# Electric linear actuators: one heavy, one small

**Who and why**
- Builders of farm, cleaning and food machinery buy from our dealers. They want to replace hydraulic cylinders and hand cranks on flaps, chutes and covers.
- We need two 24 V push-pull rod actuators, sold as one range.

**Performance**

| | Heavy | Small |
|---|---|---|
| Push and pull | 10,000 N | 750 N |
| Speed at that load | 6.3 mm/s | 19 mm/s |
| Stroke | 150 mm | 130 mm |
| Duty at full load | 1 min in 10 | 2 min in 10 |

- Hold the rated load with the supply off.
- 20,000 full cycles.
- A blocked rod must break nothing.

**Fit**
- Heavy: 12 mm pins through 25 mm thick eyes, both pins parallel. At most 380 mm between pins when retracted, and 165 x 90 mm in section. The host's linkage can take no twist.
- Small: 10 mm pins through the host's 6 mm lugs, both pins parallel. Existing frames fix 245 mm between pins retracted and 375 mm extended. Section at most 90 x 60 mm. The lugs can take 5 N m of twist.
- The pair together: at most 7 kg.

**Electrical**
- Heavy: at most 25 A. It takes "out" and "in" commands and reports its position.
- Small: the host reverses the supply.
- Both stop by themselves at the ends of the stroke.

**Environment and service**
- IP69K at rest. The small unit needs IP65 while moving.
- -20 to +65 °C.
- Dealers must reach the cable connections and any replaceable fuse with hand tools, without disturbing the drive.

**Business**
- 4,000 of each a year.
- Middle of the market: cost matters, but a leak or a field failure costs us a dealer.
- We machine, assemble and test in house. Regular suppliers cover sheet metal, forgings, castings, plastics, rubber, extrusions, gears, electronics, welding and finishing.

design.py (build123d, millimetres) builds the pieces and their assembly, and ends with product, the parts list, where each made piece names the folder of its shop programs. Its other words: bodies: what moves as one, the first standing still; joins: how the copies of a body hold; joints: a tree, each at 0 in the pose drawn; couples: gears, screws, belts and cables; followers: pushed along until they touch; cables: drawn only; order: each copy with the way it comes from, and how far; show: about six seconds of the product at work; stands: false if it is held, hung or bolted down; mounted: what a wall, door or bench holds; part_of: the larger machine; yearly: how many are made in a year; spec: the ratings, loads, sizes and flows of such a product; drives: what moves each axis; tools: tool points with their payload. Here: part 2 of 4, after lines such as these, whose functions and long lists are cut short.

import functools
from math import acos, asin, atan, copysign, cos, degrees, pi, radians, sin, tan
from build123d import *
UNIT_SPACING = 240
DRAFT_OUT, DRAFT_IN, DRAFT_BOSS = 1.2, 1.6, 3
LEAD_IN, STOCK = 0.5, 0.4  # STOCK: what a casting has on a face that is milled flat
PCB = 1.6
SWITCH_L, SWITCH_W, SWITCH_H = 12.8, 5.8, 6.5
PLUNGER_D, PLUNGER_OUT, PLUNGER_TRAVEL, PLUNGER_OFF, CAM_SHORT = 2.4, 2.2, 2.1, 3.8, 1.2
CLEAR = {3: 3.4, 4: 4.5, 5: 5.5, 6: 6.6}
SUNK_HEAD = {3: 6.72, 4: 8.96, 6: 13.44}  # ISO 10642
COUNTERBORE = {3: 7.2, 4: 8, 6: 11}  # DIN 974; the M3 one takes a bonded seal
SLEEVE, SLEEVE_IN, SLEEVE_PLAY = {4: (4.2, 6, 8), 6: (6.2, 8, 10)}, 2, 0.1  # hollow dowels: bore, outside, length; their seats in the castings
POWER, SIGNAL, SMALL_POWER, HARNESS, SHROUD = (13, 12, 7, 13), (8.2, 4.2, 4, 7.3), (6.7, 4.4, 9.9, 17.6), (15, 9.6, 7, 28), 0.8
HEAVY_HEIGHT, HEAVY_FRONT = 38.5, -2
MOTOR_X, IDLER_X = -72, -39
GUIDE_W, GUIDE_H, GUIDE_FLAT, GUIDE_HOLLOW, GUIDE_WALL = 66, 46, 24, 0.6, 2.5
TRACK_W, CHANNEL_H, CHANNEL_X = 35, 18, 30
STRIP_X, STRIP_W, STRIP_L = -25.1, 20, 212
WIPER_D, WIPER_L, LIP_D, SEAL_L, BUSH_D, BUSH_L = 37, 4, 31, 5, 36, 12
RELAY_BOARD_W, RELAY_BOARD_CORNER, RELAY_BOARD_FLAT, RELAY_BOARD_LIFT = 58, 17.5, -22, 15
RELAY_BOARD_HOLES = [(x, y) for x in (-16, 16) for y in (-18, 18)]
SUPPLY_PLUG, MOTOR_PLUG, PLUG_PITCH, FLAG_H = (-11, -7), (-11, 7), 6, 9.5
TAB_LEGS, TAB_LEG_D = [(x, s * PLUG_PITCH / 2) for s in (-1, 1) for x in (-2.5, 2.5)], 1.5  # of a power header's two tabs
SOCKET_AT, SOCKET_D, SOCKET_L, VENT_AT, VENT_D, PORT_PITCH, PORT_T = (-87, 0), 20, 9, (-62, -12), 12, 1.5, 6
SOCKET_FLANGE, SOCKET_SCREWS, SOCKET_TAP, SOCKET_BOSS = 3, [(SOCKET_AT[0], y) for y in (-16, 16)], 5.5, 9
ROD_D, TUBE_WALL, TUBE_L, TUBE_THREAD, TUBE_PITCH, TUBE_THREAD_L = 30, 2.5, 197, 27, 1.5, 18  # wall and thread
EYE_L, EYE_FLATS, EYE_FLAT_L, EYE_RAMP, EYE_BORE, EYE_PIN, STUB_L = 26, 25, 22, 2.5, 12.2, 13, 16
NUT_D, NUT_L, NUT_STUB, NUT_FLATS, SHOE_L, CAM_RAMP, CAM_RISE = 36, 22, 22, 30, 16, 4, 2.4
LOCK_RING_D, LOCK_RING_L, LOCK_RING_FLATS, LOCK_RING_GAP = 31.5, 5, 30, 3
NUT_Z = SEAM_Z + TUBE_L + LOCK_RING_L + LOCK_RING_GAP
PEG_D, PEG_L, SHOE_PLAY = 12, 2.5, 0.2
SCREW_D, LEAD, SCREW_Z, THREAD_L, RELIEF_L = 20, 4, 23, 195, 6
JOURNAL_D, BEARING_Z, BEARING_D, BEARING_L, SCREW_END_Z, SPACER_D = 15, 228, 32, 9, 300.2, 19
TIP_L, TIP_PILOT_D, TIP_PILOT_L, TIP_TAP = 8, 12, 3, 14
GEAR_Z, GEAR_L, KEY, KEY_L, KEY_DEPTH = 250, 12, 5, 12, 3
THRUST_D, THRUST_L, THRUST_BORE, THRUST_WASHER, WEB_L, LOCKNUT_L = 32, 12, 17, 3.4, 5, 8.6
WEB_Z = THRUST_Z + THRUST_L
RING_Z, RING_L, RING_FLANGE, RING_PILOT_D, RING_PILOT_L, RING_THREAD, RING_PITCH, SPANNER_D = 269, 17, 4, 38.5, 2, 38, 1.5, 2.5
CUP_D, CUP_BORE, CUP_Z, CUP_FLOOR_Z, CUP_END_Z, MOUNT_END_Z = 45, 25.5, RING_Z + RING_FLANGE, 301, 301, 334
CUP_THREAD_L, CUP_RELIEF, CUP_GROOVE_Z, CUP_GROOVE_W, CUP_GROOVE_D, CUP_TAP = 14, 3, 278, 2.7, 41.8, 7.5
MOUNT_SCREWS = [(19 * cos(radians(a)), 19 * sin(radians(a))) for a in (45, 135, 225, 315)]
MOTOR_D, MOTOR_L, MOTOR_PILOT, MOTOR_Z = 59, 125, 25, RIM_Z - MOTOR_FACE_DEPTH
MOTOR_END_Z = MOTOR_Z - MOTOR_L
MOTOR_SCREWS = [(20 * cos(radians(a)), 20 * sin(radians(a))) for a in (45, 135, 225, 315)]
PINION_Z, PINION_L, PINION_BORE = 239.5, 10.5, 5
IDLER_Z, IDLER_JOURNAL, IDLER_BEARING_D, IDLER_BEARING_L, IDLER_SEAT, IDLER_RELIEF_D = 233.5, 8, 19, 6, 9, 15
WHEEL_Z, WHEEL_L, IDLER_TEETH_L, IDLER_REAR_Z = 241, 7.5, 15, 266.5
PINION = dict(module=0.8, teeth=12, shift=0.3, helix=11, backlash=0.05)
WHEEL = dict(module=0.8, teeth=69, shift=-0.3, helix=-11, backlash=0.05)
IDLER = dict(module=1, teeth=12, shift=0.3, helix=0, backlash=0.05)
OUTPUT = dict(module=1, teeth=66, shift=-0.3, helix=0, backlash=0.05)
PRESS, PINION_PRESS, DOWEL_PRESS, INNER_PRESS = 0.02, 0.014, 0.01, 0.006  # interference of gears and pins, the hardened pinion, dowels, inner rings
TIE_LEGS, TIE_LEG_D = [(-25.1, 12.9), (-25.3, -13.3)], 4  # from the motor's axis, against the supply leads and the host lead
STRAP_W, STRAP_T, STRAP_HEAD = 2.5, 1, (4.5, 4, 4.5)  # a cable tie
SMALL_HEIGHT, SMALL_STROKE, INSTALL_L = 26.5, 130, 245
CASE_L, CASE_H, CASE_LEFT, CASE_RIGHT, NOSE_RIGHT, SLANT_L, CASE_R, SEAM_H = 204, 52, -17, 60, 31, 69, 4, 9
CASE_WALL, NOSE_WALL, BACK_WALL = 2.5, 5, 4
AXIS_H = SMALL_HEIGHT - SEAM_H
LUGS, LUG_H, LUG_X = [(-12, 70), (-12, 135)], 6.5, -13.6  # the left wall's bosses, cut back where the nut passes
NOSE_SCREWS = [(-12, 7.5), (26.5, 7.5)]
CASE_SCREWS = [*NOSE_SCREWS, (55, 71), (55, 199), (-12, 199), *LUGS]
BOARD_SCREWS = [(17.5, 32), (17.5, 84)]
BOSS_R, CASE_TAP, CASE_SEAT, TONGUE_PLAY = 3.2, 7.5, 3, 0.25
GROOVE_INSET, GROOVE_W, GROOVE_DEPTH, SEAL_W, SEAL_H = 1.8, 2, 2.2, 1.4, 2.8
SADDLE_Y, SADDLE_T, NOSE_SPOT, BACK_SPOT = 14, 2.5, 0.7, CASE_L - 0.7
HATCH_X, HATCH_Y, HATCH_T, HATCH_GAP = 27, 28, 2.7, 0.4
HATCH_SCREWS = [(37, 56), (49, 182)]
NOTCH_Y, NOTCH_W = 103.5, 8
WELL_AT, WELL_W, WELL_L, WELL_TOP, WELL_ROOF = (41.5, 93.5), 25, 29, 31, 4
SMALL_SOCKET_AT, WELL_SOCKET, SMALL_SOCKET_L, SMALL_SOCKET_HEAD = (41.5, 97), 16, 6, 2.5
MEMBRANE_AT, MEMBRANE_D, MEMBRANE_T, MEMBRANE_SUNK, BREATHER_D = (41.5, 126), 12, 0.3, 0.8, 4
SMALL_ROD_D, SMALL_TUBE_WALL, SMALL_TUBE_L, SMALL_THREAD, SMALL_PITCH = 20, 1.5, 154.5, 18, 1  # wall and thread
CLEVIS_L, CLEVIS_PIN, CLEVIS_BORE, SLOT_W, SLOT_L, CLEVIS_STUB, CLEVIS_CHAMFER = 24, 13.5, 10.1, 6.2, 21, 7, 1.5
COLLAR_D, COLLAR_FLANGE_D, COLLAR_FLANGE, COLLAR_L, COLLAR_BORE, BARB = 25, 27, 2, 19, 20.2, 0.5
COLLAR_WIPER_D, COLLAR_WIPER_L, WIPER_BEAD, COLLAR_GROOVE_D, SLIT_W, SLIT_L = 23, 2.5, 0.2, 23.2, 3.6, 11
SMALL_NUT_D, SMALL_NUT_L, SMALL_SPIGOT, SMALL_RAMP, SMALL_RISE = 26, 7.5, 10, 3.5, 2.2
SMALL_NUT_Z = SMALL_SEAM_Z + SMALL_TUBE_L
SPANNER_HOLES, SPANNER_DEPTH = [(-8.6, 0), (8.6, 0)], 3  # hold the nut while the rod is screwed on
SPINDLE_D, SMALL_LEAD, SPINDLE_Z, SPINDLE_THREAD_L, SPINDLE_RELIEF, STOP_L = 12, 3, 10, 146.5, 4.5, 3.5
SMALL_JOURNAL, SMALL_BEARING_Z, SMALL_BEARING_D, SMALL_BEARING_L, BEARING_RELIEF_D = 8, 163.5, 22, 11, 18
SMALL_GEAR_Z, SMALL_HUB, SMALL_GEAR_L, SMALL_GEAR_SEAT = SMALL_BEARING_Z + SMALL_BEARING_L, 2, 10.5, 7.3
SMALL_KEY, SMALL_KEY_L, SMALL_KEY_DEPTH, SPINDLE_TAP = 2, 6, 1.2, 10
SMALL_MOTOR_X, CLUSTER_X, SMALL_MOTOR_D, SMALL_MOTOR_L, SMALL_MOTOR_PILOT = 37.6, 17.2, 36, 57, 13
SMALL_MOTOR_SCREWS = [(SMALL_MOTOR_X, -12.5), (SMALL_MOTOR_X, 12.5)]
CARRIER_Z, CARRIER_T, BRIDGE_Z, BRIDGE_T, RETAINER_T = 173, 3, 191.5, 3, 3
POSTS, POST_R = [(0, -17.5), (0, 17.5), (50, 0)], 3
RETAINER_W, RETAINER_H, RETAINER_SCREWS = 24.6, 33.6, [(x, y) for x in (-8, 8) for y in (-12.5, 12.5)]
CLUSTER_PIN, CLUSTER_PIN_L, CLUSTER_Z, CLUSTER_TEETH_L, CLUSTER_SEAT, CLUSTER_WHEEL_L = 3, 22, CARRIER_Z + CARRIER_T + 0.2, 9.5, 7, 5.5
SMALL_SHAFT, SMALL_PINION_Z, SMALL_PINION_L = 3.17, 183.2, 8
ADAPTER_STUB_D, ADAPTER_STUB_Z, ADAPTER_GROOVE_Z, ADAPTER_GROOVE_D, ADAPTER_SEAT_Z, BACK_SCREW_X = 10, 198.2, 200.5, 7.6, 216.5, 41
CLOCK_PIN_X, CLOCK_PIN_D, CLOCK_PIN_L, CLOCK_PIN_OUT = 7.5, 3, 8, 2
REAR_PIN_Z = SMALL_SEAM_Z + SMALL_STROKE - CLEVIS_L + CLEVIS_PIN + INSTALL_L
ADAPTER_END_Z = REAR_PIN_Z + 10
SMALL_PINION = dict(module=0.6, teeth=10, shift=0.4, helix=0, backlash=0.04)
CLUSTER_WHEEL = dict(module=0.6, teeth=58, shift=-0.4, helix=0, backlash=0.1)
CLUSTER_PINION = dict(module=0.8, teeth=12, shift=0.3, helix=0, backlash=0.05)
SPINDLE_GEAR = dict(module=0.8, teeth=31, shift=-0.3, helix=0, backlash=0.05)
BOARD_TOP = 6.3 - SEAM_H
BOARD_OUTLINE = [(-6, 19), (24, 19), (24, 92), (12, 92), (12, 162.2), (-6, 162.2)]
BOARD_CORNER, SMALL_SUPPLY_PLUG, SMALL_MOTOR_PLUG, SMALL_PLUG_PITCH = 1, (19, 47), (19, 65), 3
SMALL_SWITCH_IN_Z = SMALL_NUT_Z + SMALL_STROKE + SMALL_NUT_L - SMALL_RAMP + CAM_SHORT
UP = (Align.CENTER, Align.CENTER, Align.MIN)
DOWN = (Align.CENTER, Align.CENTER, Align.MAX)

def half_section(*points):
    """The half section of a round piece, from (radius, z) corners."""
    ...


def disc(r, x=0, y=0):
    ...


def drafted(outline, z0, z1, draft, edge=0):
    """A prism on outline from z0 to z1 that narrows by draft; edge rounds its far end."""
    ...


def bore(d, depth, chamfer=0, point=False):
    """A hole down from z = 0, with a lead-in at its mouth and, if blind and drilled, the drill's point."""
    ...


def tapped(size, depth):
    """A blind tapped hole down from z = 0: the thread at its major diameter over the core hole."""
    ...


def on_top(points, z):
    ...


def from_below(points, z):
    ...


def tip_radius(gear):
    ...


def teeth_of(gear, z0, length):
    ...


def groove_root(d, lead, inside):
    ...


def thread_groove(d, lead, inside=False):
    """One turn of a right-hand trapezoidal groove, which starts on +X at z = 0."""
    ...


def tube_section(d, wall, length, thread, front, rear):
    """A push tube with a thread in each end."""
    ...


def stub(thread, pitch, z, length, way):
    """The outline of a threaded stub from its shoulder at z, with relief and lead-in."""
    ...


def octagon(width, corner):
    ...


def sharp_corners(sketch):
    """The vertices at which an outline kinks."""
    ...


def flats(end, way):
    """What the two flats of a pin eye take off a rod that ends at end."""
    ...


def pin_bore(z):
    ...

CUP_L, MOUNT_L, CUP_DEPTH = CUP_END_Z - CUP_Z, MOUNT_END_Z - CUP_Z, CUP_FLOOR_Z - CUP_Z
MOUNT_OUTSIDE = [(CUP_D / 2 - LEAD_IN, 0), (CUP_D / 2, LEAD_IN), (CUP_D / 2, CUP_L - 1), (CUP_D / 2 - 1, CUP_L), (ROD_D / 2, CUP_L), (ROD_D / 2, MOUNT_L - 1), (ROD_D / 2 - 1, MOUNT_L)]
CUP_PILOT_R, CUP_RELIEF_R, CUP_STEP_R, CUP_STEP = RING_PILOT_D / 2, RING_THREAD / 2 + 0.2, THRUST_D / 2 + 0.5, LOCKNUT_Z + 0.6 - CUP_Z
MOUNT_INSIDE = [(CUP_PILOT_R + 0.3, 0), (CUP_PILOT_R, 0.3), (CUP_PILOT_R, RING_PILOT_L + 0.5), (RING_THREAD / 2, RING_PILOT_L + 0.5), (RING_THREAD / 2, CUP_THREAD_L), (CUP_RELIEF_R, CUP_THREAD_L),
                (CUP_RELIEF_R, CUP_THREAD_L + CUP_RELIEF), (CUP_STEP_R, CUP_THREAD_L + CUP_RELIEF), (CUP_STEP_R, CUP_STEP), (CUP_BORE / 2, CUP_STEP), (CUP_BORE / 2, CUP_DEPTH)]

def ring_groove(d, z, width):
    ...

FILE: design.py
def make_rear_mount():
    """The rear eye, with a cup for the thrust bearings."""
    with BuildPart() as part:
        revolve(half_section((0, CUP_DEPTH), *reversed(MOUNT_INSIDE), *MOUNT_OUTSIDE, (0, MOUNT_L)), Axis.Z)
        add(ring_groove(CUP_GROOVE_D, CUP_GROOVE_Z - CUP_Z, CUP_GROOVE_W), mode=Mode.SUBTRACT)
        add([flats(MOUNT_L, -1), pin_bore(MOUNT_L - EYE_PIN)], mode=Mode.SUBTRACT)
        with Locations(*on_top(MOUNT_SCREWS, CUP_L)):
            add(tapped(4, CUP_TAP), mode=Mode.SUBTRACT)
    return part.part


RING_SEAT, RING_BORE, RING_DEPTH, RING_NECK = THRUST_D / 2 + 0.05, THRUST_BORE / 2, WEB_Z - RING_Z, RING_FLANGE + RING_PILOT_L
RING_OUTSIDE = [(CUP_D / 2 - 0.3, 0), (CUP_D / 2, 0.3), (CUP_D / 2, RING_FLANGE), (CUP_PILOT_R - 0.02, RING_FLANGE), (CUP_PILOT_R - 0.02, RING_NECK),
                *stub(RING_THREAD, RING_PITCH, RING_NECK, RING_L - RING_NECK, 1)]
RING_INSIDE = [(RING_SEAT + LEAD_IN, 0), (RING_SEAT, LEAD_IN), (RING_SEAT, RING_DEPTH), (RING_BORE, RING_DEPTH), (RING_BORE, RING_DEPTH + WEB_L), (RING_SEAT, RING_DEPTH + WEB_L), (RING_SEAT, RING_L - LEAD_IN), (RING_SEAT + LEAD_IN, RING_L)]


def make_thrust_ring():
    """A thrust bearing sits in each face; the bush in its web bears the screw behind the output gear."""
    with BuildPart() as part:
        revolve(half_section(*RING_OUTSIDE, *reversed(RING_INSIDE)), Axis.Z)
        with Locations(*[Location((s * CUP_D / 2, 0, RING_FLANGE / 2), (0, s * 90, 0)) for s in (-1, 1)]):
            add(bore(SPANNER_D, 3, point=True), mode=Mode.SUBTRACT)  # for a hook spanner
    return part.part


SCREW_ROOT, SCREW_SHOULDER, SCREW_L = groove_root(SCREW_D, LEAD, False) - 0.15, BEARING_Z - SCREW_Z, SCREW_END_Z - SCREW_Z
SCREW = [(TIP_PILOT_D / 2 - 0.3, -TIP_PILOT_L), (TIP_PILOT_D / 2, 0.3 - TIP_PILOT_L), (TIP_PILOT_D / 2, 0), (SCREW_ROOT, 0), (SCREW_D / 2, 2), (SCREW_D / 2, THREAD_L), (SCREW_ROOT, THREAD_L),
         (SCREW_ROOT, THREAD_L + RELIEF_L), (SCREW_D / 2, THREAD_L + RELIEF_L), (SCREW_D / 2, SCREW_SHOULDER), (JOURNAL_D / 2, SCREW_SHOULDER), (JOURNAL_D / 2, SCREW_L - 0.8), (JOURNAL_D / 2 - 0.8, SCREW_L)]


def keyway(width, length, floor, z):
    """A DIN 6885 keyway on +X with its middle at z."""
    with BuildPart() as slot:
        with BuildSketch(Plane.YZ.offset(floor)):
            with Locations((0, z)):
                SlotOverall(length, width, rotation=90)
        extrude(amount=width)
    return slot.part


def threaded(blank, d, lead, z0, z1, phase=0, inside=False):
    """Blank with a trapezoidal groove cut from z0 to z1; the groove crosses +X at z = phase."""
    first, last = int((z0 - phase) // lead) - 1, int((z1 - phase) // lead) + 1
    with BuildPart() as part:
        add(blank)
        with Locations(*[(0, 0, phase + k * lead) for k in range(first, last + 1)]):
            add(thread_groove(d, lead, inside), mode=Mode.SUBTRACT)
    return part.part


def screw_blank(outline, thread_end):
    """A screw in two lengths that meet in its relief: the one that takes the thread, and the rest."""
    with BuildPart() as whole:
        revolve(half_section((0, outline[0][1]), *outline, (0, outline[-1][1])), Axis.Z)
    return whole.part.split(Plane.XY.offset(thread_end + 1), Keep.BOTTOM), whole.part.split(Plane.XY.offset(thread_end + 1), Keep.TOP)


def make_lead_screw():
    front, rear = screw_blank(SCREW, THREAD_L)
    with BuildPart() as part:
        add(threaded(front, SCREW_D, LEAD, 0, THREAD_L))
        add(rear)
        add(keyway(KEY, KEY_L + KEY, JOURNAL_D / 2 - KEY_DEPTH, GEAR_Z + GEAR_L / 2 - SCREW_Z), mode=Mode.SUBTRACT)
        with Locations(*from_below([(0, 0)], -TIP_PILOT_L)):
            add(tapped(6, TIP_TAP), mode=Mode.SUBTRACT)
    return part.part


NUT_PHASE = (SCREW_Z + LEAD / 2 - NUT_Z) % LEAD
NUT_OUTSIDE = [*reversed(stub(TUBE_THREAD, TUBE_PITCH, 0, NUT_STUB, -1)), (NUT_D / 2 - CAM_RISE, 0), (NUT_D / 2, CAM_RAMP), (NUT_D / 2, NUT_L - CAM_RAMP), (NUT_D / 2 - CAM_RISE, NUT_L)]


def nut_bore(d, lead, z0, z1):
    """The core of a trapezoidal nut, from z1 to z0, countersunk past the thread's root at both ends."""
    core, mouth = (d - lead) / 2, groove_root(d, lead, True) + 0.15
    return [(mouth, z1), (core, z1 - mouth + core), (core, z0 + mouth - core), (mouth, z0)]


def make_drive_nut():
    """Its round body is the cam for the end switches; the flats carry the shoes."""
    with BuildPart() as blank:
        revolve(half_section(*NUT_OUTSIDE, *nut_bore(SCREW_D, LEAD, -NUT_STUB, NUT_L)), Axis.Z)
        for s in (-1, 1):
            with Locations(Location((0, s * NUT_FLATS / 2, NUT_L / 2), (-s * 90, 0, 0))):
                Box(NUT_D, SHOE_L + 0.2, NUT_D, align=UP, mode=Mode.SUBTRACT)
                add(bore(PEG_D, PEG_L + 0.5), mode=Mode.SUBTRACT)
    return threaded(blank.part, SCREW_D, LEAD, -NUT_STUB, NUT_L, NUT_PHASE, inside=True)


SHOE_T = GUIDE_H / 2 - GUIDE_WALL - SHOE_PLAY - NUT_FLATS / 2


def make_guide_shoe():
    """Each shoe takes 750 N of the screw's torque through its peg; the profile keeps it on the nut."""
    peg = PEG_D / 2 - 0.1
    with BuildSketch() as outline:
        RectangleRounded(TRACK_W - 2 * SHOE_PLAY, SHOE_L, 1.5)
    with BuildSketch() as pocket:
        RectangleRounded(6, SHOE_L - 5, 1)
    with BuildPart() as part:
        add(drafted(outline.sketch, 0, SHOE_T, 1, 1))
        with GridLocations(8, 0, 4, 1):  # grease pockets
            add(drafted(pocket.sketch, SHOE_T, 2.3, 2), mode=Mode.SUBTRACT)
        revolve(half_section((0, 0), (peg, 0), (peg, 0.4 - PEG_L), (peg - 0.4, -PEG_L), (0, -PEG_L)), Axis.Z)
        add(drafted(disc(peg - 2.2), -PEG_L, 0, DRAFT_BOSS), mode=Mode.SUBTRACT)
    return part.part


def tip_section(d, length, size, pilot=()):
    """A disc on a screw's tip, from its countersunk front at z = 0."""
    r, hole, head = d / 2, CLEAR[size] / 2, SUNK_HEAD[size]
    return [(r - LEAD_IN, 0), (r, LEAD_IN), (r, length - LEAD_IN), (r - LEAD_IN, length)], [(head / 2, 0), (hole, head / 2 - hole), *(pilot or [(hole, length)])]


TIP_OUTSIDE, TIP_INSIDE = tip_section(ROD_D - 2 * TUBE_WALL - 0.5, TIP_L, 6, [(CLEAR[6] / 2, TIP_L - TIP_PILOT_L), (TIP_PILOT_D / 2 + 0.05, TIP_L - TIP_PILOT_L), (TIP_PILOT_D / 2 + 0.05, TIP_L)])


def make_tip_guide():
    with BuildPart() as part:
        revolve(half_section(*TIP_OUTSIDE, *reversed(TIP_INSIDE)), Axis.Z)
    return part.part


def bush_section(outer, inner, length, edge=0.3):
    """Outside and inside of a plain ring with broken edges, each from z = 0."""
    r, i = outer / 2, inner / 2
    return [(r - edge, 0), (r, edge), (r, length - edge), (r - edge, length)], [(i + edge, 0), (i, edge), (i, length - edge), (i + edge, length)]


LOCK_RING_OUTSIDE = bush_section(LOCK_RING_D, TUBE_THREAD, LOCK_RING_L)[0]


def make_lock_ring():
    """The tube is turned on the nut until the eye's bore stands upright, by a quarter turn at most, and this ring locks it there."""
    with BuildPart() as part:
        revolve(half_section((TUBE_THREAD / 2, 0), *LOCK_RING_OUTSIDE, (TUBE_THREAD / 2, LOCK_RING_L)), Axis.Z)
        Box(LOCK_RING_D + 1, LOCK_RING_FLATS, LOCK_RING_L, align=UP, mode=Mode.INTERSECT)
    return part.part


SPACER_OUTSIDE, SPACER_INSIDE = bush_section(SPACER_D, JOURNAL_D + 0.1, GEAR_Z - BEARING_Z - BEARING_L)


def make_spacer_sleeve():
    with BuildPart() as part:
        revolve(half_section(*SPACER_OUTSIDE, *reversed(SPACER_INSIDE)), Axis.Z)
    return part.part


def plain_gear(gear, length, hole):
    inside = bush_section(0, hole, length)[1]
    with BuildPart() as part:
        add(teeth_of(gear, 0, length))
        revolve(half_section((0, 0), *inside, (0, length)), Axis.Z, mode=Mode.SUBTRACT)
    return part.part


def make_motor_pinion():
    return plain_gear(PINION, PINION_L, PINION_BORE - PINION_PRESS)


def make_idler_wheel():
    return plain_gear(WHEEL, WHEEL_L, IDLER_SEAT)


IDLER_TEETH_Z, IDLER_SHOULDER = WHEEL_Z + WHEEL_L - IDLER_Z, IDLER_REAR_Z - IDLER_Z
IDLER_L = IDLER_SHOULDER + IDLER_BEARING_L
IDLER_JOURNAL_R, IDLER_SEAT_R = (IDLER_JOURNAL + INNER_PRESS) / 2, (IDLER_SEAT + PRESS) / 2
IDLER_SHAFT = [(IDLER_JOURNAL_R - LEAD_IN, 0), (IDLER_JOURNAL_R, LEAD_IN), (IDLER_JOURNAL_R, IDLER_BEARING_L), (IDLER_SEAT_R, IDLER_BEARING_L), (IDLER_SEAT_R, IDLER_SHOULDER),
               (IDLER_JOURNAL_R, IDLER_SHOULDER), (IDLER_JOURNAL_R, IDLER_L - LEAD_IN), (IDLER_JOURNAL_R - LEAD_IN, IDLER_L)]


def make_idler_shaft():
    with BuildPart() as part:
        revolve(half_section((0, 0), *IDLER_SHAFT, (0, IDLER_L)), Axis.Z)
        add(teeth_of(IDLER, IDLER_TEETH_Z, IDLER_TEETH_L))
    return part.part


KEYWAY_TO, SMALL_KEYWAY_TO = JOURNAL_D / 2 + 2.3, SMALL_JOURNAL / 2 + 1


def make_output_gear():
    with BuildPart() as part:
        add(plain_gear(OUTPUT, GEAR_L, JOURNAL_D + 0.02))
        Box(KEYWAY_TO, KEY, GEAR_L, align=(Align.MIN, Align.CENTER, Align.MIN), mode=Mode.SUBTRACT)
    return part.part


def make_relay_board():
    """The power leads come up past its flat side."""
    with BuildPart() as part:
        with BuildSketch():
            add(octagon(RELAY_BOARD_W, RELAY_BOARD_CORNER))
            split(bisect_by=Plane.YZ.offset(RELAY_BOARD_FLAT))
        extrude(amount=PCB)
        with Locations(*on_top(RELAY_BOARD_HOLES, PCB)):
            Hole(1.6)
        with Locations(*on_top((SUPPLY_PLUG, MOTOR_PLUG), PCB)), Locations(*TAB_LEGS):
            Hole(TAB_LEG_D / 2)
    return part.part


def make_switch_strip():
    with BuildPart() as part:
        Box(STRIP_L, STRIP_W, PCB, align=(Align.MIN, Align.CENTER, Align.MIN))
    return part.part


# ---------------------------------------------------------------- small unit: case, with Y to the rear and z = 0 at its seam
def case_outline(inset=0, nose=None, back=None, radius=CASE_R):
    lean = atan((CASE_RIGHT - NOSE_RIGHT) / SLANT_L)
    front, rear = inset if nose is None else nose, CASE_L - (inset if back is None else back)
    left, right, slant = CASE_LEFT + inset, CASE_RIGHT - inset, NOSE_RIGHT - inset / cos(lean)
    with BuildSketch() as outline:
        Polygon((left, front), (slant + front * tan(lean), front), (right, (right - slant) / tan(lean)), (right, rear), (left, rear), align=None)
        if radius:
            fillet(outline.vertices(), radius - inset)
    return outline.sketch

def case_room(inset=0):
    """The room at the seam, less the bosses in its walls."""
    r = BOSS_R + inset
    with BuildSketch() as room:
        add(case_outline(CASE_WALL + inset, NOSE_WALL + inset, BACK_WALL + 1.25 * inset, radius=0))
        with Locations(*[(x + copysign(8, x), y - 8) for x, y in NOSE_SCREWS]):
            RectangleRounded(2 * r + 16, 2 * r + 16, r, mode=Mode.SUBTRACT)
        with Locations(*CASE_SCREWS[len(NOSE_SCREWS):]):
            Circle(r, mode=Mode.SUBTRACT)
        fillet(sharp_corners(room), 1.8 - 0.65 * inset)
    return room.sketch


def seal_outline(width):
    with BuildSketch() as ring:
        add(case_outline(GROOVE_INSET - width / 2))
        add(case_outline(GROOVE_INSET + width / 2), mode=Mode.SUBTRACT)
    return ring.sketch


def from_nose(x, y):
    return Location((x, y, AXIS_H), (90, 0, 0))


def from_back(x, y):
    return Location((x, y, AXIS_H), (-90, 0, 0))


def make_case_shell(machined=True):
    top = CASE_H - SEAM_H
    roof = top - CASE_WALL
    with BuildSketch() as saddle:
        with Locations((CASE_LEFT + 1.5, SADDLE_Y + SADDLE_T / 2)):
            Rectangle(COLLAR_D / 2 + 3.5 - CASE_LEFT - 1.5, SADDLE_T + 1, align=(Align.MIN, Align.CENTER))
    with BuildPart() as part:
        add(drafted(case_outline(), 0, top, DRAFT_OUT, 1.5))
        add(drafted(case_room(), 0, roof, DRAFT_IN, 0.6), mode=Mode.SUBTRACT)
        if not machined:
            extrude(part.faces().sort_by(Axis.Z)[0], STOCK)
        with Locations(*BOARD_SCREWS):
            add(drafted(disc(BOSS_R - 0.3 + (roof - BOARD_TOP) * tan(radians(DRAFT_IN))), roof, BOARD_TOP, DRAFT_IN))
        with BuildPart(mode=Mode.PRIVATE) as rib:  # the saddle that the collar snaps behind
            add(drafted(saddle.sketch, roof, AXIS_H - 1, DRAFT_OUT))
            with Locations(from_nose(0, 0)):
                Cylinder(COLLAR_D / 2 - 0.5 * (not machined), 60, mode=Mode.SUBTRACT)
                with Locations((0, -5)):
                    Box(COLLAR_D - 0.8 * (not machined), 10, 60, mode=Mode.SUBTRACT)
        add(rib.part)
        if machined:
            extrude(seal_outline(GROOVE_W), GROOVE_DEPTH, mode=Mode.SUBTRACT)
            with Locations(*[(LUG_X, y, AXIS_H) for x, y in LUGS]):
                Box(10, 16, 2 * (AXIS_H - LUG_H), align=(Align.MIN, Align.CENTER, Align.CENTER), mode=Mode.SUBTRACT)
            for place, spot, d, deep in ((from_nose(0, NOSE_SPOT), COLLAR_FLANGE_D + 0.5, COLLAR_D, SADDLE_Y), (from_back(0, BACK_SPOT), SMALL_ROD_D + 1, ADAPTER_STUB_D, BACK_WALL + 1), (from_back(BACK_SCREW_X, BACK_SPOT), 9, CLEAR[4], BACK_WALL + 1)):
                with Locations(place):
                    Cylinder(spot / 2, 2, align=UP, mode=Mode.SUBTRACT)
                    add(bore(d, deep, 0.3 * (d > 5)), mode=Mode.SUBTRACT)
            with Locations(from_back(CLOCK_PIN_X, BACK_SPOT)):
                add(bore(CLOCK_PIN_D + 0.1, CLOCK_PIN_OUT + 0.3), mode=Mode.SUBTRACT)
            with Locations(*from_below(CASE_SCREWS, 0)):
                add(tapped(3, CASE_TAP), mode=Mode.SUBTRACT)
            with Locations(*from_below(BOARD_SCREWS, BOARD_TOP)):
                add(tapped(3, 7.5), mode=Mode.SUBTRACT)
    return part.part


def hatch_window(inset=0):
    with BuildSketch() as window:
        with Locations((HATCH_X + inset, HATCH_Y + inset)):
            RectangleRounded(60, CASE_L, 3, align=(Align.MIN, Align.MIN))
    return window.sketch


def well_outline(grow=0):
    with BuildSketch() as outline:
        with Locations(WELL_AT):
            RectangleRounded(WELL_W + 2 * grow, WELL_L + 2 * grow, 3 + grow)
    return outline.sketch


def cable_way(grow, x0, x1):
    """The arch through which the cable leaves the plug's well."""
    r, crown = NOTCH_W / 2 + grow, NOTCH_W / 2 - SEAM_H
    with BuildPart() as way:
        with BuildSketch(Plane.YZ.offset(x0)):
            with Locations((NOTCH_Y, crown)):
                Circle(r)
                Trapezoid(2 * r + 0.4, -crown, 88, align=(Align.CENTER, Align.MAX))
            with Locations((NOTCH_Y, HATCH_T - SEAM_H + grow)):
                Rectangle(4 * r, 4 * r, align=(Align.CENTER, Align.MAX), mode=Mode.SUBTRACT)
        extrude(amount=x1 - x0)
    return way.part


def make_case_cover(machined=True):
    floor, recess = CASE_WALL - SEAM_H, HATCH_T - SEAM_H
    with BuildPart() as room:
        add(drafted(case_room(1.7), 2.5, floor, DRAFT_BOSS))
        add(drafted(hatch_window(-CASE_WALL), floor, recess + CASE_WALL, DRAFT_BOSS), mode=Mode.SUBTRACT)
    with BuildPart() as part:
        add(drafted(case_outline(), 0, -SEAM_H, DRAFT_OUT + 0.4, 1))
        if not machined:
            extrude(part.faces().sort_by(Axis.Z)[-1], STOCK)
        add(drafted(case_room(TONGUE_PLAY), 0, 2.5, 2))  # the tongue centres it in the shell, and is the inner wall of the gasket's groove
        add(room.part, mode=Mode.SUBTRACT)
        add(drafted(well_outline(CASE_WALL), recess + 1, WELL_TOP, DRAFT_OUT + 0.3, 1.5))
        with BuildSketch(mode=Mode.PRIVATE) as foot:  # ties the plug's well to the wall
            with Locations(WELL_AT):
                Rectangle(WELL_W / 2 + CASE_WALL + 0.3, WELL_L + 2 * CASE_WALL + 1, align=(Align.MIN, Align.CENTER))
        add(drafted(foot.sketch, recess + 1, 2.5, DRAFT_IN))
        add(cable_way(2.2, WELL_AT[0], CASE_RIGHT - CASE_WALL - 0.4))
        with BuildPart(mode=Mode.PRIVATE) as cradle:  # closes the shell's saddle under the collar
            with BuildSketch(mode=Mode.PRIVATE) as rib:
                with Locations((0, SADDLE_Y + SADDLE_T / 2)):
                    RectangleRounded(19, SADDLE_T + 0.5, 1)
            add(drafted(rib.sketch, floor, AXIS_H - 10, 2))
            with Locations(from_nose(0, 0)):
                Cylinder(COLLAR_D / 2 + 0.1, 60, mode=Mode.SUBTRACT)
        add(cradle.part)
        with Locations(*HATCH_SCREWS):
            add(drafted(disc(BOSS_R + 0.4), recess + 1, 3, DRAFT_BOSS))
        add(drafted(disc(2.5, 0, SMALL_SWITCH_IN_Z - 16), floor, BOARD_TOP - PCB, 5))  # bears the board's far end
        add(drafted(hatch_window(), -SEAM_H, recess, DRAFT_BOSS), mode=Mode.SUBTRACT)
        add([drafted(well_outline(), recess, WELL_TOP - WELL_ROOF, 2), cable_way(0, WELL_AT[0], CASE_RIGHT + 1)], mode=Mode.SUBTRACT)
        with BuildSketch(Plane.XY.offset(recess)):  # the vent's pocket, and its air way to the well
            with Locations(MEMBRANE_AT):
                Circle(MEMBRANE_D / 2 + 0.75)
                Rectangle(3, MEMBRANE_AT[1] - WELL_AT[1], align=(Align.CENTER, Align.MAX))
        extrude(amount=MEMBRANE_SUNK, mode=Mode.SUBTRACT)
        if machined:
            with Locations(*from_below(CASE_SCREWS, -SEAM_H)):
                add([bore(COUNTERBORE[3], SEAM_H - CASE_SEAT), bore(CLEAR[3], SEAM_H)], mode=Mode.SUBTRACT)
            with Locations(*from_below(HATCH_SCREWS, recess)):
                add(tapped(3, 6.2), mode=Mode.SUBTRACT)
            with Locations(*from_below([MEMBRANE_AT], recess)):
                add(bore(BREATHER_D, CASE_WALL), mode=Mode.SUBTRACT)
            with Locations((*SMALL_SOCKET_AT, WELL_TOP)):
                Hole(WELL_SOCKET / 2, WELL_ROOF)
        else:
            with Locations(*CASE_SCREWS):
                add(drafted(disc(COUNTERBORE[3] / 2 - 0.2), -SEAM_H, -CASE_SEAT - STOCK, DRAFT_BOSS), mode=Mode.SUBTRACT)
    return part.part


def make_plug_hatch():
    with BuildSketch() as outline:
        add(case_outline(0.15))
        add(hatch_window(HATCH_GAP), mode=Mode.INTERSECT)
        with Locations((CASE_RIGHT, NOTCH_Y)):
            SlotOverall(16, NOTCH_W + 0.4, mode=Mode.SUBTRACT)
        fillet(sharp_corners(outline), 0.8)
    with BuildPart() as part:
        add(drafted(outline.sketch, 0, -HATCH_T, 2))
        with Locations(*from_below(HATCH_SCREWS, -HATCH_T)):
            add(bore(CLEAR[3], HATCH_T, (SUNK_HEAD[3] - CLEAR[3]) / 2), mode=Mode.SUBTRACT)
    return part.part


def make_case_gasket():
    """Squeezed by 0.6 mm, a fifth, when the milled seam faces meet; it then fills 80% of its groove."""
    with BuildPart() as part:
        extrude(seal_outline(SEAL_W), SEAL_H)
        fillet(part.edges().filter_by(Plane.XY), SEAL_W / 2 - 0.1)
    return part.part


# ---------------------------------------------------------------- small unit: rod, spindle and gearbox
BARB_Z = SADDLE_Y + SADDLE_T + 0.65 - NOSE_SPOT
COLLAR = [(COLLAR_WIPER_D / 2 - WIPER_BEAD, -COLLAR_FLANGE), (COLLAR_FLANGE_D / 2 - 0.6, -COLLAR_FLANGE), (COLLAR_FLANGE_D / 2, 0.6 - COLLAR_FLANGE), (COLLAR_FLANGE_D / 2, 0), (COLLAR_D / 2 - 0.05, 0), (COLLAR_D / 2 - 0.05, BARB_Z),
          (COLLAR_D / 2 + BARB, BARB_Z), (COLLAR_D / 2 + BARB, BARB_Z + 0.5), (COLLAR_D / 2 - 0.6, COLLAR_L), (COLLAR_BORE / 2, COLLAR_L), (COLLAR_BORE / 2, COLLAR_WIPER_L - COLLAR_FLANGE), (COLLAR_WIPER_D / 2, COLLAR_WIPER_L - COLLAR_FLANGE),
          (COLLAR_WIPER_D / 2, 0.6 - COLLAR_FLANGE)]
COLLAR_GROOVE_Z, COLLAR_GROOVE_W, GLAND_Z, GLAND_W, GLAND_D = 1.9, 1.7, 4.6, 2, 22.5  # the O-rings against nose and rod


def make_rod_collar(machined=True):
    """The rod's plain bearing. Its slit end snaps behind the saddle, and the rod then keeps it open; a bead holds the wiper in."""
    with BuildPart() as part:
        revolve(half_section(*COLLAR), Axis.Z)
        add(ring_groove(COLLAR_GROOVE_D, COLLAR_GROOVE_Z, COLLAR_GROOVE_W), mode=Mode.SUBTRACT)
        with Locations((0, 0, COLLAR_L)):
            Box(2 * COLLAR_D, SLIT_W, SLIT_L, align=DOWN, mode=Mode.SUBTRACT)
            Box(SLIT_W, 2 * COLLAR_D, SLIT_L, align=DOWN, mode=Mode.SUBTRACT)
        if machined:
            with Locations((0, 0, GLAND_Z)):
                Cylinder(GLAND_D / 2, GLAND_W, align=UP, mode=Mode.SUBTRACT)
    return part.part


SMALL_TUBE = tube_section(SMALL_ROD_D, SMALL_TUBE_WALL, SMALL_TUBE_L, SMALL_THREAD, CLEVIS_STUB + 2, SMALL_SPIGOT + 2)


def make_push_rod():
    with BuildPart() as part:
        revolve(half_section(*SMALL_TUBE), Axis.Z)
    return part.part


def fork(end, way, pin):
    """The slot and pin bore of a fork that ends at end."""
    with BuildPart() as waste:
        with Locations((0, 0, end + way * SLOT_L / 2)):
            Box(SLOT_W, SMALL_ROD_D + 2, SLOT_L)
        with Locations((0, 0, pin)):
            Cylinder(CLEVIS_BORE / 2, SMALL_ROD_D + 2, rotation=(0, 90, 0))
    return waste.part


CLEVIS = [(SMALL_ROD_D / 2 - CLEVIS_CHAMFER, -CLEVIS_L), (SMALL_ROD_D / 2, CLEVIS_CHAMFER - CLEVIS_L), (SMALL_ROD_D / 2, -0.3), (SMALL_ROD_D / 2 - 0.3, 0), *stub(SMALL_THREAD, SMALL_PITCH, 0, CLEVIS_STUB, 1)]


def make_clevis():
    with BuildPart() as part:
        revolve(half_section((0, -CLEVIS_L), *CLEVIS, (0, CLEVIS_STUB)), Axis.Z)
        add(fork(-CLEVIS_L, 1, CLEVIS_PIN - CLEVIS_L), mode=Mode.SUBTRACT)
    return part.part


ADAPTER_L, ADAPTER_STUB, ADAPTER_GROOVE_W = ADAPTER_END_Z - BACK_SPOT, BACK_SPOT - ADAPTER_STUB_Z, 2
ADAPTER = [(ADAPTER_STUB_D / 2 - 0.325, -ADAPTER_STUB), (ADAPTER_STUB_D / 2 - 0.025, 0.3 - ADAPTER_STUB), (ADAPTER_STUB_D / 2 - 0.025, 0), (SMALL_ROD_D / 2 - 0.3, 0), (SMALL_ROD_D / 2, 0.3),
           (SMALL_ROD_D / 2, ADAPTER_L - CLEVIS_CHAMFER), (SMALL_ROD_D / 2 - CLEVIS_CHAMFER, ADAPTER_L)]


def make_rear_adapter():
    """A screw down its fork draws it onto the gear bridge, with the shell's back wall between them; a pin clocks it."""
    with BuildPart() as part:
        revolve(half_section((0, -ADAPTER_STUB), *ADAPTER, (0, ADAPTER_L)), Axis.Z)
        add(ring_groove(ADAPTER_GROOVE_D, ADAPTER_GROOVE_Z - BACK_SPOT, ADAPTER_GROOVE_W), mode=Mode.SUBTRACT)
        add(fork(ADAPTER_L, -1, REAR_PIN_Z - BACK_SPOT), mode=Mode.SUBTRACT)
        with Locations((0, 0, ADAPTER_L)):
            CounterBoreHole(CLEAR[4] / 2, COUNTERBORE[4] / 2, ADAPTER_END_Z - ADAPTER_SEAT_Z)
        with Locations(*from_below([(CLOCK_PIN_X, 0)], 0)):
            add(bore(CLOCK_PIN_D - PRESS, CLOCK_PIN_L - CLOCK_PIN_OUT + 1, point=True), mode=Mode.SUBTRACT)
    return part.part


SPINDLE_ROOT, SPINDLE_SHOULDER = groove_root(SPINDLE_D, SMALL_LEAD, False) - 0.1, SMALL_BEARING_Z - SPINDLE_Z
SPINDLE_L = SMALL_GEAR_Z + SMALL_GEAR_SEAT - 0.3 - SPINDLE_Z
SPINDLE = [(SPINDLE_ROOT, 0), (SPINDLE_D / 2, 1.5), (SPINDLE_D / 2, SPINDLE_THREAD_L), (SPINDLE_ROOT, SPINDLE_THREAD_L), (SPINDLE_ROOT, SPINDLE_THREAD_L + SPINDLE_RELIEF), (SPINDLE_D / 2, SPINDLE_THREAD_L + SPINDLE_RELIEF),
           (SPINDLE_D / 2, SPINDLE_SHOULDER), (SMALL_JOURNAL / 2, SPINDLE_SHOULDER), (SMALL_JOURNAL / 2, SPINDLE_L - 0.3), (SMALL_JOURNAL / 2 - 0.3, SPINDLE_L)]
SMALL_KEY_Z = SMALL_GEAR_Z + 0.2 + SMALL_KEY_L / 2


def make_spindle():
    front, rear = screw_blank(SPINDLE, SPINDLE_THREAD_L)
    with BuildPart() as part:
        add(threaded(front, SPINDLE_D, SMALL_LEAD, 0, SPINDLE_THREAD_L))
        add(rear)
        add(keyway(SMALL_KEY, SMALL_KEY_L, SMALL_JOURNAL / 2 - SMALL_KEY_DEPTH, SMALL_KEY_Z - SPINDLE_Z), mode=Mode.SUBTRACT)
        with Locations((0, 0, SPINDLE_L), *from_below([(0, 0)], 0)):
            add(tapped(4, SPINDLE_TAP), mode=Mode.SUBTRACT)
    return part.part


SMALL_NUT_PHASE = (SPINDLE_Z + SMALL_LEAD / 2 - SMALL_NUT_Z) % SMALL_LEAD
SMALL_NUT = [*reversed(stub(SMALL_THREAD, SMALL_PITCH, 0, SMALL_SPIGOT, -1)), (SMALL_NUT_D / 2 - SMALL_RISE, 0), (SMALL_NUT_D / 2, SMALL_RAMP), (SMALL_NUT_D / 2, SMALL_NUT_L - SMALL_RAMP), (SMALL_NUT_D / 2 - SMALL_RISE, SMALL_NUT_L)]


def make_guide_nut():
    """Its collar is the cam for the end switches, whichever way the rod is turned."""
    with BuildPart() as blank:
        revolve(half_section(*SMALL_NUT, *nut_bore(SPINDLE_D, SMALL_LEAD, -SMALL_SPIGOT, SMALL_NUT_L)), Axis.Z)
        with Locations(*on_top(SPANNER_HOLES, SMALL_NUT_L)):
            add(bore(SPANNER_D, SPANNER_DEPTH, point=True), mode=Mode.SUBTRACT)
    return threaded(blank.part, SPINDLE_D, SMALL_LEAD, -SMALL_SPIGOT, SMALL_NUT_L, SMALL_NUT_PHASE, inside=True)


STOP_OUTSIDE, STOP_INSIDE = tip_section(SMALL_ROD_D - 2 * SMALL_TUBE_WALL - 0.5, STOP_L, 4)


def make_spindle_stop():
    with BuildPart() as part:
        revolve(half_section(*STOP_OUTSIDE, *reversed(STOP_INSIDE)), Axis.Z)
    return part.part


def gearbox_outline(left=(-13.5, 6)):
    px, py = POSTS[1]
    half = [(POSTS[2][0] + 5, 6), (SMALL_MOTOR_X + 4, 17), (px + 4, py + 3.6), (px - 4, py + 3.6), left]
    with BuildSketch() as outline:
        Polygon(*half, *[(x, -y) for x, y in reversed(half)], align=None)
        fillet(outline.vertices(), 3)
    return outline.sketch


def make_gear_carrier(machined=True):
    """Holds the motor and the spindle's bearing; z = 0 is the motor's face."""
    front, end = SMALL_BEARING_Z - CARRIER_Z, BRIDGE_Z - CARRIER_Z
    corner = (-RETAINER_W / 2 - 0.4, RETAINER_H / 2 - 1.5)
    with BuildSketch() as boss:
        add(gearbox_outline(corner))
        mirror(about=Plane.YZ, mode=Mode.INTERSECT)
    with BuildPart() as part:
        add(drafted(gearbox_outline(corner), 0, CARRIER_T, DRAFT_BOSS))
        add(drafted(boss.sketch, 0, front, 2))
        with BuildSketch(mode=Mode.PRIVATE) as core:
            SlotOverall(10, 5)
        with GridLocations(0, SMALL_BEARING_D + 10, 1, 2):
            add(drafted(core.sketch, front, -0.5, DRAFT_BOSS), mode=Mode.SUBTRACT)
        with Locations(*POSTS):
            add(drafted(disc(POST_R + 0.3), CARRIER_T, end, DRAFT_OUT + 0.3))
        if machined:
            with Locations(*from_below([(0, 0)], front)):
                add(bore(SMALL_BEARING_D, SMALL_BEARING_L, 0.3), mode=Mode.SUBTRACT)
            for points, d in (([(0, 0)], BEARING_RELIEF_D), ([(SMALL_MOTOR_X, 0)], SMALL_MOTOR_PILOT), (SMALL_MOTOR_SCREWS, CLEAR[3]), ([(CLUSTER_X, 0)], CLUSTER_PIN - PRESS)):
                with Locations(*on_top(points, CARRIER_T)):
                    add(bore(d, CARRIER_T), mode=Mode.SUBTRACT)
            with Locations(*on_top(POSTS, end), *from_below(RETAINER_SCREWS, front)):
                add(tapped(3, 8), mode=Mode.SUBTRACT)
        else:
            add(drafted(disc(SMALL_BEARING_D / 2 - 0.3), front, front + SMALL_BEARING_L - 0.3, 3.8), mode=Mode.SUBTRACT)
    return part.part


BRIDGE_BOSS_W, BRIDGE_BOSS_H, BRIDGE_SEAT = 14, 26, ADAPTER_STUB_Z - 0.3 - BRIDGE_Z
PINION_RECESS_D, PINION_RECESS = 12, 1  # room for the end play of the motor's shaft


def make_gear_bridge(machined=True):
    """Closes the gearbox, and takes the rear adapter; its two bosses lie on the shell's drafted back wall."""
    end = CASE_L - BACK_WALL - AXIS_H * tan(radians(DRAFT_IN)) - BRIDGE_Z
    with BuildSketch() as boss:
        RectangleRounded(BRIDGE_BOSS_W, BRIDGE_BOSS_H, 4)
    with BuildPart() as part:
        add(drafted(gearbox_outline(), 0, BRIDGE_T, DRAFT_BOSS))
        add(drafted(boss.sketch, BRIDGE_T, end + 1, 2))
        add(drafted(disc(4.3, BACK_SCREW_X), BRIDGE_T, end + 1, DRAFT_BOSS))
        add(drafted(disc(PINION_RECESS_D / 2, SMALL_MOTOR_X), 0, PINION_RECESS, 10), mode=Mode.SUBTRACT)
        split(bisect_by=Plane((0, 0, end), z_dir=(0, -sin(radians(DRAFT_IN)), cos(radians(DRAFT_IN)))), keep=Keep.BOTTOM)
        if machined:
            for x, d in ((0, 4), (BACK_SCREW_X, 4), (CLUSTER_X, CLUSTER_PIN + 0.02)):
                with Locations(*from_below([(x, 0)], 0)):
                    add(bore(d, end + 1), mode=Mode.SUBTRACT)
            with Locations(*on_top(POSTS, BRIDGE_T)):
                add(bore(CLEAR[3], BRIDGE_T, (SUNK_HEAD[3] - CLEAR[3]) / 2), mode=Mode.SUBTRACT)
            with Locations((0, 0, BRIDGE_SEAT)):
                Cylinder(ADAPTER_STUB_D / 2, end, align=UP, mode=Mode.SUBTRACT)
    return part.part


def make_bearing_retainer():
    """Takes the whole pull of the small rod; its four screws stand close round the bearing's outer ring."""
    with BuildPart() as part:
        with BuildSketch():
            RectangleRounded(RETAINER_W, RETAINER_H, 4)
            Circle(BEARING_RELIEF_D / 2, mode=Mode.SUBTRACT)
        extrude(amount=RETAINER_T)
        with Locations(*from_below(RETAINER_SCREWS, 0)):
            add(bore(CLEAR[3], RETAINER_T, (SUNK_HEAD[3] - CLEAR[3]) / 2), mode=Mode.SUBTRACT)
    return part.part


def make_small_pinion():
    return plain_gear(SMALL_PINION, SMALL_PINION_L, SMALL_SHAFT - PRESS)


CLUSTER_L = CLUSTER_TEETH_L + CLUSTER_WHEEL_L


def make_cluster_pinion():
    """Its seat is knurled for the wheel."""
    r = CLUSTER_SEAT / 2 + 0.04
    with BuildPart() as part:
        add(teeth_of(CLUSTER_PINION, 0, CLUSTER_TEETH_L))
        revolve(half_section((0, 0), (r, 0), (r, CLUSTER_L - LEAD_IN), (r - LEAD_IN, CLUSTER_L), (0, CLUSTER_L)), Axis.Z)
        with Locations((0, 0, CLUSTER_L)):
            Hole(CLUSTER_PIN / 2 + 0.025)
    return part.part


def make_cluster_wheel():
    rim, hub, web = tip_radius(CLUSTER_WHEEL) - 3.2, CLUSTER_SEAT / 2 + 2.5, 2.3
    with BuildPart() as part:
        add(plain_gear(CLUSTER_WHEEL, CLUSTER_WHEEL_L, CLUSTER_SEAT))
        for z, way in ((0, 1), (CLUSTER_WHEEL_L, -1)):
            deep = z + way * (CLUSTER_WHEEL_L - web) / 2
            revolve(half_section((hub, z), (rim, z), (rim - 0.4, deep), (hub + 0.4, deep)), Axis.Z, mode=Mode.SUBTRACT)
    return part.part


SPINDLE_HUB = [(SPINDLE_D / 2 - 0.3, 0), (SPINDLE_D / 2, 0.3), (SPINDLE_D / 2, SMALL_HUB)]
SPINDLE_GEAR_BORE = [(SMALL_JOURNAL / 2 + 0.31, 0), (SMALL_JOURNAL / 2 + 0.01, 0.3), (SMALL_JOURNAL / 2 + 0.01, SMALL_GEAR_SEAT), (6.5, SMALL_GEAR_SEAT), (6.5, SMALL_GEAR_L)]


def make_spindle_gear():
    with BuildPart() as part:
        add(teeth_of(SPINDLE_GEAR, SMALL_HUB, SMALL_GEAR_L - SMALL_HUB))
        revolve(half_section((0, 0), *SPINDLE_HUB, (0, SMALL_HUB)), Axis.Z)
        revolve(half_section((0, 0), *SPINDLE_GEAR_BORE, (0, SMALL_GEAR_L)), Axis.Z, mode=Mode.SUBTRACT)
        Box(SMALL_KEYWAY_TO, SMALL_KEY, SMALL_GEAR_L, align=(Align.MIN, Align.CENTER, Align.MIN), mode=Mode.SUBTRACT)
    return part.part


def make_switch_board():
    with BuildPart() as part:
        with BuildSketch():
            Polygon(*BOARD_OUTLINE, align=None)
            fillet(vertices(), BOARD_CORNER)
        extrude(amount=PCB)
        with Locations(*on_top(BOARD_SCREWS, PCB)):
            Hole(1.6)
    return part.part


# ---------------------------------------------------------------- bought parts
def shank(d, length, top=0):
    return [(0, -length), (0.39 * d, -length), (d / 2, 0.11 * d - length), (d / 2, top)]


def socket_screw(outline, key, top, lobes=False):
    with BuildPart() as part:
        revolve(half_section(*outline, (0, top)), Axis.Z)
        with BuildSketch(Plane.XY.offset(top)):
            if lobes:  # ISO 10664
                Circle(0.6 * key)
                with PolarLocations(0.68 * key, 6):
                    Circle(0.24 * key, mode=Mode.SUBTRACT)
            else:
                RegularPolygon(key / 2, 6, major_radius=False)
        extrude(amount=-0.55 * key, mode=Mode.SUBTRACT)
    return part.part


def cap_screw(d, length):
    head, key = {4: (7, 3), 5: (8.5, 4), 6: (10, 5)}[d]
    return socket_screw([*shank(d, length), (head / 2, 0), (head / 2, 0.9 * d), (0.45 * head, d)], key, d)


def button_screw(d, length, lobes=False):
    head, key, high = {3: (5.7, 2, 1.65), 4: (7.6, 2.5, 2.2), 6: (10.5, 4, 3.3)}[d]
    dome = [(f * head / 2, h * high) for f, h in ((1, 0), (1, 0.15), (0.9, 0.4), (0.7, 0.75), (0.46, 1))]
    return socket_screw([*shank(d, length), *dome], key, high, lobes)


def countersunk_screw(d, length):
    return socket_screw([*shank(d, length, -0.62 * d), (SUNK_HEAD[d] / 2, 0)], {3: 2, 4: 2.5, 6: 4}[d], 0)


def turned(*points):
    with BuildPart() as part:
        revolve(half_section(*points), Axis.Z)
    return part.part


def ring(inner, outer, length, z=0):
    return turned((inner / 2, z), (outer / 2, z), (outer / 2, z + length), (inner / 2, z + length))


def dowel(d, length):
    return turned((0, 0), (0.4 * d, 0), (d / 2, 0.1 * d), (d / 2, length - 0.1 * d), (0.4 * d, length), (0, length))


def hollow_dowel(size):
    inner, outer, length = SLEEVE[size]
    return turned((inner / 2, 0), *bush_section(outer + 2 * PRESS, inner, length, 0.15)[0], (inner / 2, length))


def make_standoff():
    with BuildPart() as part:
        with BuildSketch():
            RegularPolygon(5.5 / 2, 6, major_radius=False)
        extrude(amount=RELAY_BOARD_LIFT)
        Cylinder(1.5, 5, align=DOWN)
        with Locations((0, 0, RELAY_BOARD_LIFT)):
            Hole(1.5, 7)
    return part.part


def o_ring(inner, cord):
    with BuildPart() as part:
        Torus((inner + cord) / 2, cord / 2)
    return part.part


def parallel_key(width, length):
    with BuildPart() as part:
        with BuildSketch(Plane.YZ):
            SlotOverall(length, width, rotation=90)
        extrude(amount=width)
    return part.part


def wiper(rod, outer, length, lip):
    """Its lip stands out in front of z = 0; lip and back are drawn a little into rod and seat."""
    r, back = rod / 2, outer / 2 + 0.1
    return turned((r - 0.25, -lip), (r + 0.5, -lip), (back - 0.9, 0), (back - 0.4, 0), (back, 0.7), (back, length), (r + 0.4, length), (r + 0.4, 0))


def make_rod_seal():
    """Its heel is at z = 0. It is fitted with its lips toward the wiper, so that water from outside presses them on."""
    r, outer = ROD_D / 2, BUSH_D / 2
    return turned((r + 0.2, 0), (outer - 0.1, 0), (outer + 0.2, SEAL_L), (outer - 0.9, SEAL_L), (r + 1.5, 2), (r + 0.7, SEAL_L), (r - 0.3, SEAL_L))


def make_thrust_housing_washer():
    return ring(THRUST_BORE, THRUST_D, THRUST_WASHER)


def make_thrust_shaft_washer():
    """With the balls in their cage."""
    r, outer, back = JOURNAL_D / 2, THRUST_D / 2 - 0.1, THRUST_L - THRUST_WASHER
    return turned((r + 1, THRUST_WASHER), (outer - 1, THRUST_WASHER), (outer - 1, back), (outer, back), (outer, THRUST_L), (r, THRUST_L), (r, back), (r + 1, back))


def make_locknut():
    with BuildPart() as part:
        add(ring(JOURNAL_D, 24, LOCKNUT_L))
        with PolarLocations(12, 4):
            Box(4, 4, LOCKNUT_L, align=UP, mode=Mode.SUBTRACT)
    return part.part


def motor_case(d, length, pilot, pilot_l, shaft, holes, size, depth, wall):
    """Can, magnets and end shields, with the mounting face at z = 0."""
    r, s = d / 2, shaft / 2 + 0.02
    with BuildPart() as part:
        revolve(half_section((s, pilot_l), (pilot / 2 - 0.03, pilot_l), (pilot / 2 - 0.03, 0), (r - 0.5, 0), (r, -0.5), (r, 0.5 - length), (r - 0.5, -length), (s, -length),
                             (s, depth + 2 - length), (r - wall, depth + 2 - length), (r - wall, -depth - 2), (s, -depth - 2)), Axis.Z)
        with Locations(*holes):
            add(bore(size, depth), mode=Mode.SUBTRACT)
    return part.part


def motor_rotor(d, length, shaft, nose, tail, depth, wall):
    r, s, core = d / 2 - wall - 0.5, shaft / 2, depth + 2.05
    return turned((0, -length - tail), (s, -length - tail), (s, core - length), (r / 2, core - length), (r / 2, core + length / 7 - length), (r, core + length / 7 - length), (r, -core - 2), (r / 2, -core - 2), (r / 2, -core), (s, -core), *nose)


ENCODER_D, ENCODER_L, ENCODER_SCREWS = 26, 9, [(0, -17), (0, 17)]
SMALL_MOTOR_HOLES = [(0, y) for x, y in SMALL_MOTOR_SCREWS]


def make_motor():
    with BuildPart() as part:
        add(motor_case(MOTOR_D, MOTOR_L, MOTOR_PILOT, 2.5, 8, MOTOR_SCREWS, 5, 10, 9))
        with Locations(*from_below(ENCODER_SCREWS + RELAY_BOARD_HOLES, -MOTOR_L)):
            add(bore(3, 6), mode=Mode.SUBTRACT)
    return part.part


def make_motor_rotor():
    seat, end = PINION_Z - MOTOR_Z, PINION_Z + PINION_L - MOTOR_Z
    return motor_rotor(MOTOR_D, MOTOR_L, 8, [(4, seat), (PINION_BORE / 2, seat), (PINION_BORE / 2, end), (0, end)], 6, 10, 9)


def make_encoder():
    with BuildPart() as part:
        with BuildSketch():
            SlotOverall(42, 9, rotation=90)
        extrude(amount=2)
        Cylinder(ENCODER_D / 2, ENCODER_L, align=UP)
        Cylinder(8, ENCODER_L - 2, align=UP, mode=Mode.SUBTRACT)
        with Locations(*on_top(ENCODER_SCREWS, 2)):
            Hole(CLEAR[3] / 2)
    return part.part


def make_small_motor():
    with BuildPart() as part:
        add(motor_case(SMALL_MOTOR_D, SMALL_MOTOR_L, SMALL_MOTOR_PILOT, 2.8, SMALL_SHAFT, SMALL_MOTOR_HOLES, 3, 4, 5.5))
        with Locations((-13, 0, -SMALL_MOTOR_L), (13, 0, -SMALL_MOTOR_L)):
            Box(0.6, 3, 3, align=DOWN)  # terminals
    return part.part


def make_small_motor_rotor():
    end = SMALL_PINION_Z + SMALL_PINION_L - CARRIER_Z
    return motor_rotor(SMALL_MOTOR_D, SMALL_MOTOR_L, SMALL_SHAFT, [(SMALL_SHAFT / 2, end), (0, end)], 0, 4, 5.5)


def panel_fitting(thread, length, key, high):
    """A socket or vent that screws into a wall at z = 0."""
    with BuildPart() as part:
        Cylinder(thread / 2, length, align=DOWN)
        with BuildSketch():
            RegularPolygon(key / 2, 6, major_radius=False)
        extrude(amount=high)
    return part.part

def keyed_mouth(size, grow=0, other=False):
    """The section of a plug, or of the mouth that takes it; the other coding has its key on another side."""
    width, depth = (side - 2 * SHROUD + grow for side in size[:2])
    with BuildSketch() as mouth:
        Rectangle(width, depth)
        chamfer(mouth.vertices().group_by(Axis.X if other else Axis.Y)[-1], 0.3 * depth)
    return mouth.sketch


def header(size, other=False):
    width, depth, high, _ = size
    with BuildPart() as part:
        Box(width, depth, high, align=UP)
        with BuildSketch(Plane.XY.offset(1)):
            add(keyed_mouth(size, other=other))
        extrude(amount=high, mode=Mode.SUBTRACT)
    return part.part


def plug(size, other=False):
    """Drawn where it sits in its header."""
    with BuildPart() as part:
        with BuildSketch(Plane.XY.offset(1)):
            add(keyed_mouth(size, PRESS, other))
        extrude(amount=size[3] - 1)
    return part.part


HARNESS_SEAT = Location((0, 0, HARNESS[2] - SOCKET_L), (180, 0, 90))


def make_socket():
    """The host's plug goes on its front, the harness's into its back. Its flange lets it draw out without turning the harness."""
    with BuildPart() as part:
        add([panel_fitting(SOCKET_D - 0.1, SOCKET_L, 24, 4), ring(19, 22, 13, 4)])
        with BuildSketch():
            SlotOverall(40, 8, rotation=90)
        extrude(amount=SOCKET_FLANGE)
        with Locations(*on_top([(0, y) for x, y in SOCKET_SCREWS], SOCKET_FLANGE)):
            Hole(CLEAR[3] / 2)
        with Locations((9.2, 0, 4)):
            Box(1.6, 1.6, 13, align=UP)  # key
        with BuildSketch(Plane(HARNESS_SEAT).offset(1)):
            add(keyed_mouth(HARNESS))
        extrude(amount=HARNESS[2], mode=Mode.SUBTRACT)
    return part.part


def cable_tie(leg, ways, d):
    """Drawn tight round a leg of the cable guard and the leads beside it, with its head toward the bay and its tail cut off."""
    with BuildPart() as part:
        with Locations((leg[0], leg[1] - copysign((TIE_LEG_D + STRAP_T + STRAP_HEAD[1]) / 2, leg[1]), -STRAP_W / 2)):
            Box(*STRAP_HEAD)
        for grow, mode in ((STRAP_T, Mode.ADD), (0, Mode.SUBTRACT)):
            with BuildSketch():
                for places, size in (([leg], TIE_LEG_D), (ways, d)):
                    with Locations(*places):
                        Circle(size / 2 + grow)
                make_hull()
            extrude(amount=-STRAP_W, mode=mode)
    return part.part


def make_small_socket():
    """Screwed in from inside the cover; the host's angled plug is pushed into its barrel, and the hatch keeps it there."""
    with BuildPart() as part:
        add(panel_fitting(WELL_SOCKET, SMALL_SOCKET_L, 18, SMALL_SOCKET_HEAD))
        Cylinder(5.75, SMALL_SOCKET_L, align=DOWN, mode=Mode.SUBTRACT)
        with Locations((5.5, 0)):
            Box(1.6, 1.6, SMALL_SOCKET_L, align=DOWN)  # key
    return part.part


def make_switch():
    with BuildPart() as part:
        with Locations((PLUNGER_OFF, 0)):
            Box(SWITCH_L, SWITCH_W, SWITCH_H, align=UP)
        revolve(half_section((0, 3.6 - PLUNGER_TRAVEL), (1.75, 3.6 - PLUNGER_TRAVEL), (1.75, 4.6), (PLUNGER_D / 2 + 0.04, 4.6), (PLUNGER_D / 2 + 0.04, SWITCH_H), (0, SWITCH_H)), Axis.Z, mode=Mode.SUBTRACT)
    return part.part


def make_plunger():
    r, tip = PLUNGER_D / 2, SWITCH_H + PLUNGER_OUT
    with BuildPart() as part:
        with BuildSketch(Plane.XZ):
            with BuildLine():
                Polyline((0, tip), (0, 3.6), (1.7, 3.6), (1.7, 4.6), (r, 4.6), (r, tip - r))
                RadiusArc((r, tip - r), (0, tip), -r)
            make_face()
        revolve(axis=Axis.Z)
    return part.part


# ---------------------------------------------------------------- places
HEAVY = Location((-UNIT_SPACING / 2, HEAVY_FRONT, HEAVY_HEIGHT), (-90, 0, 0))
SMALL = Location((UNIT_SPACING / 2, 0, SMALL_HEIGHT), (-90, 0, 0))
CASE = Location((UNIT_SPACING / 2, 0, SEAM_H))
FLIP = Rot(180, 0, 0)
RELAY = HEAVY * Location((MOTOR_X, 0, MOTOR_END_Z - RELAY_BOARD_LIFT)) * FLIP
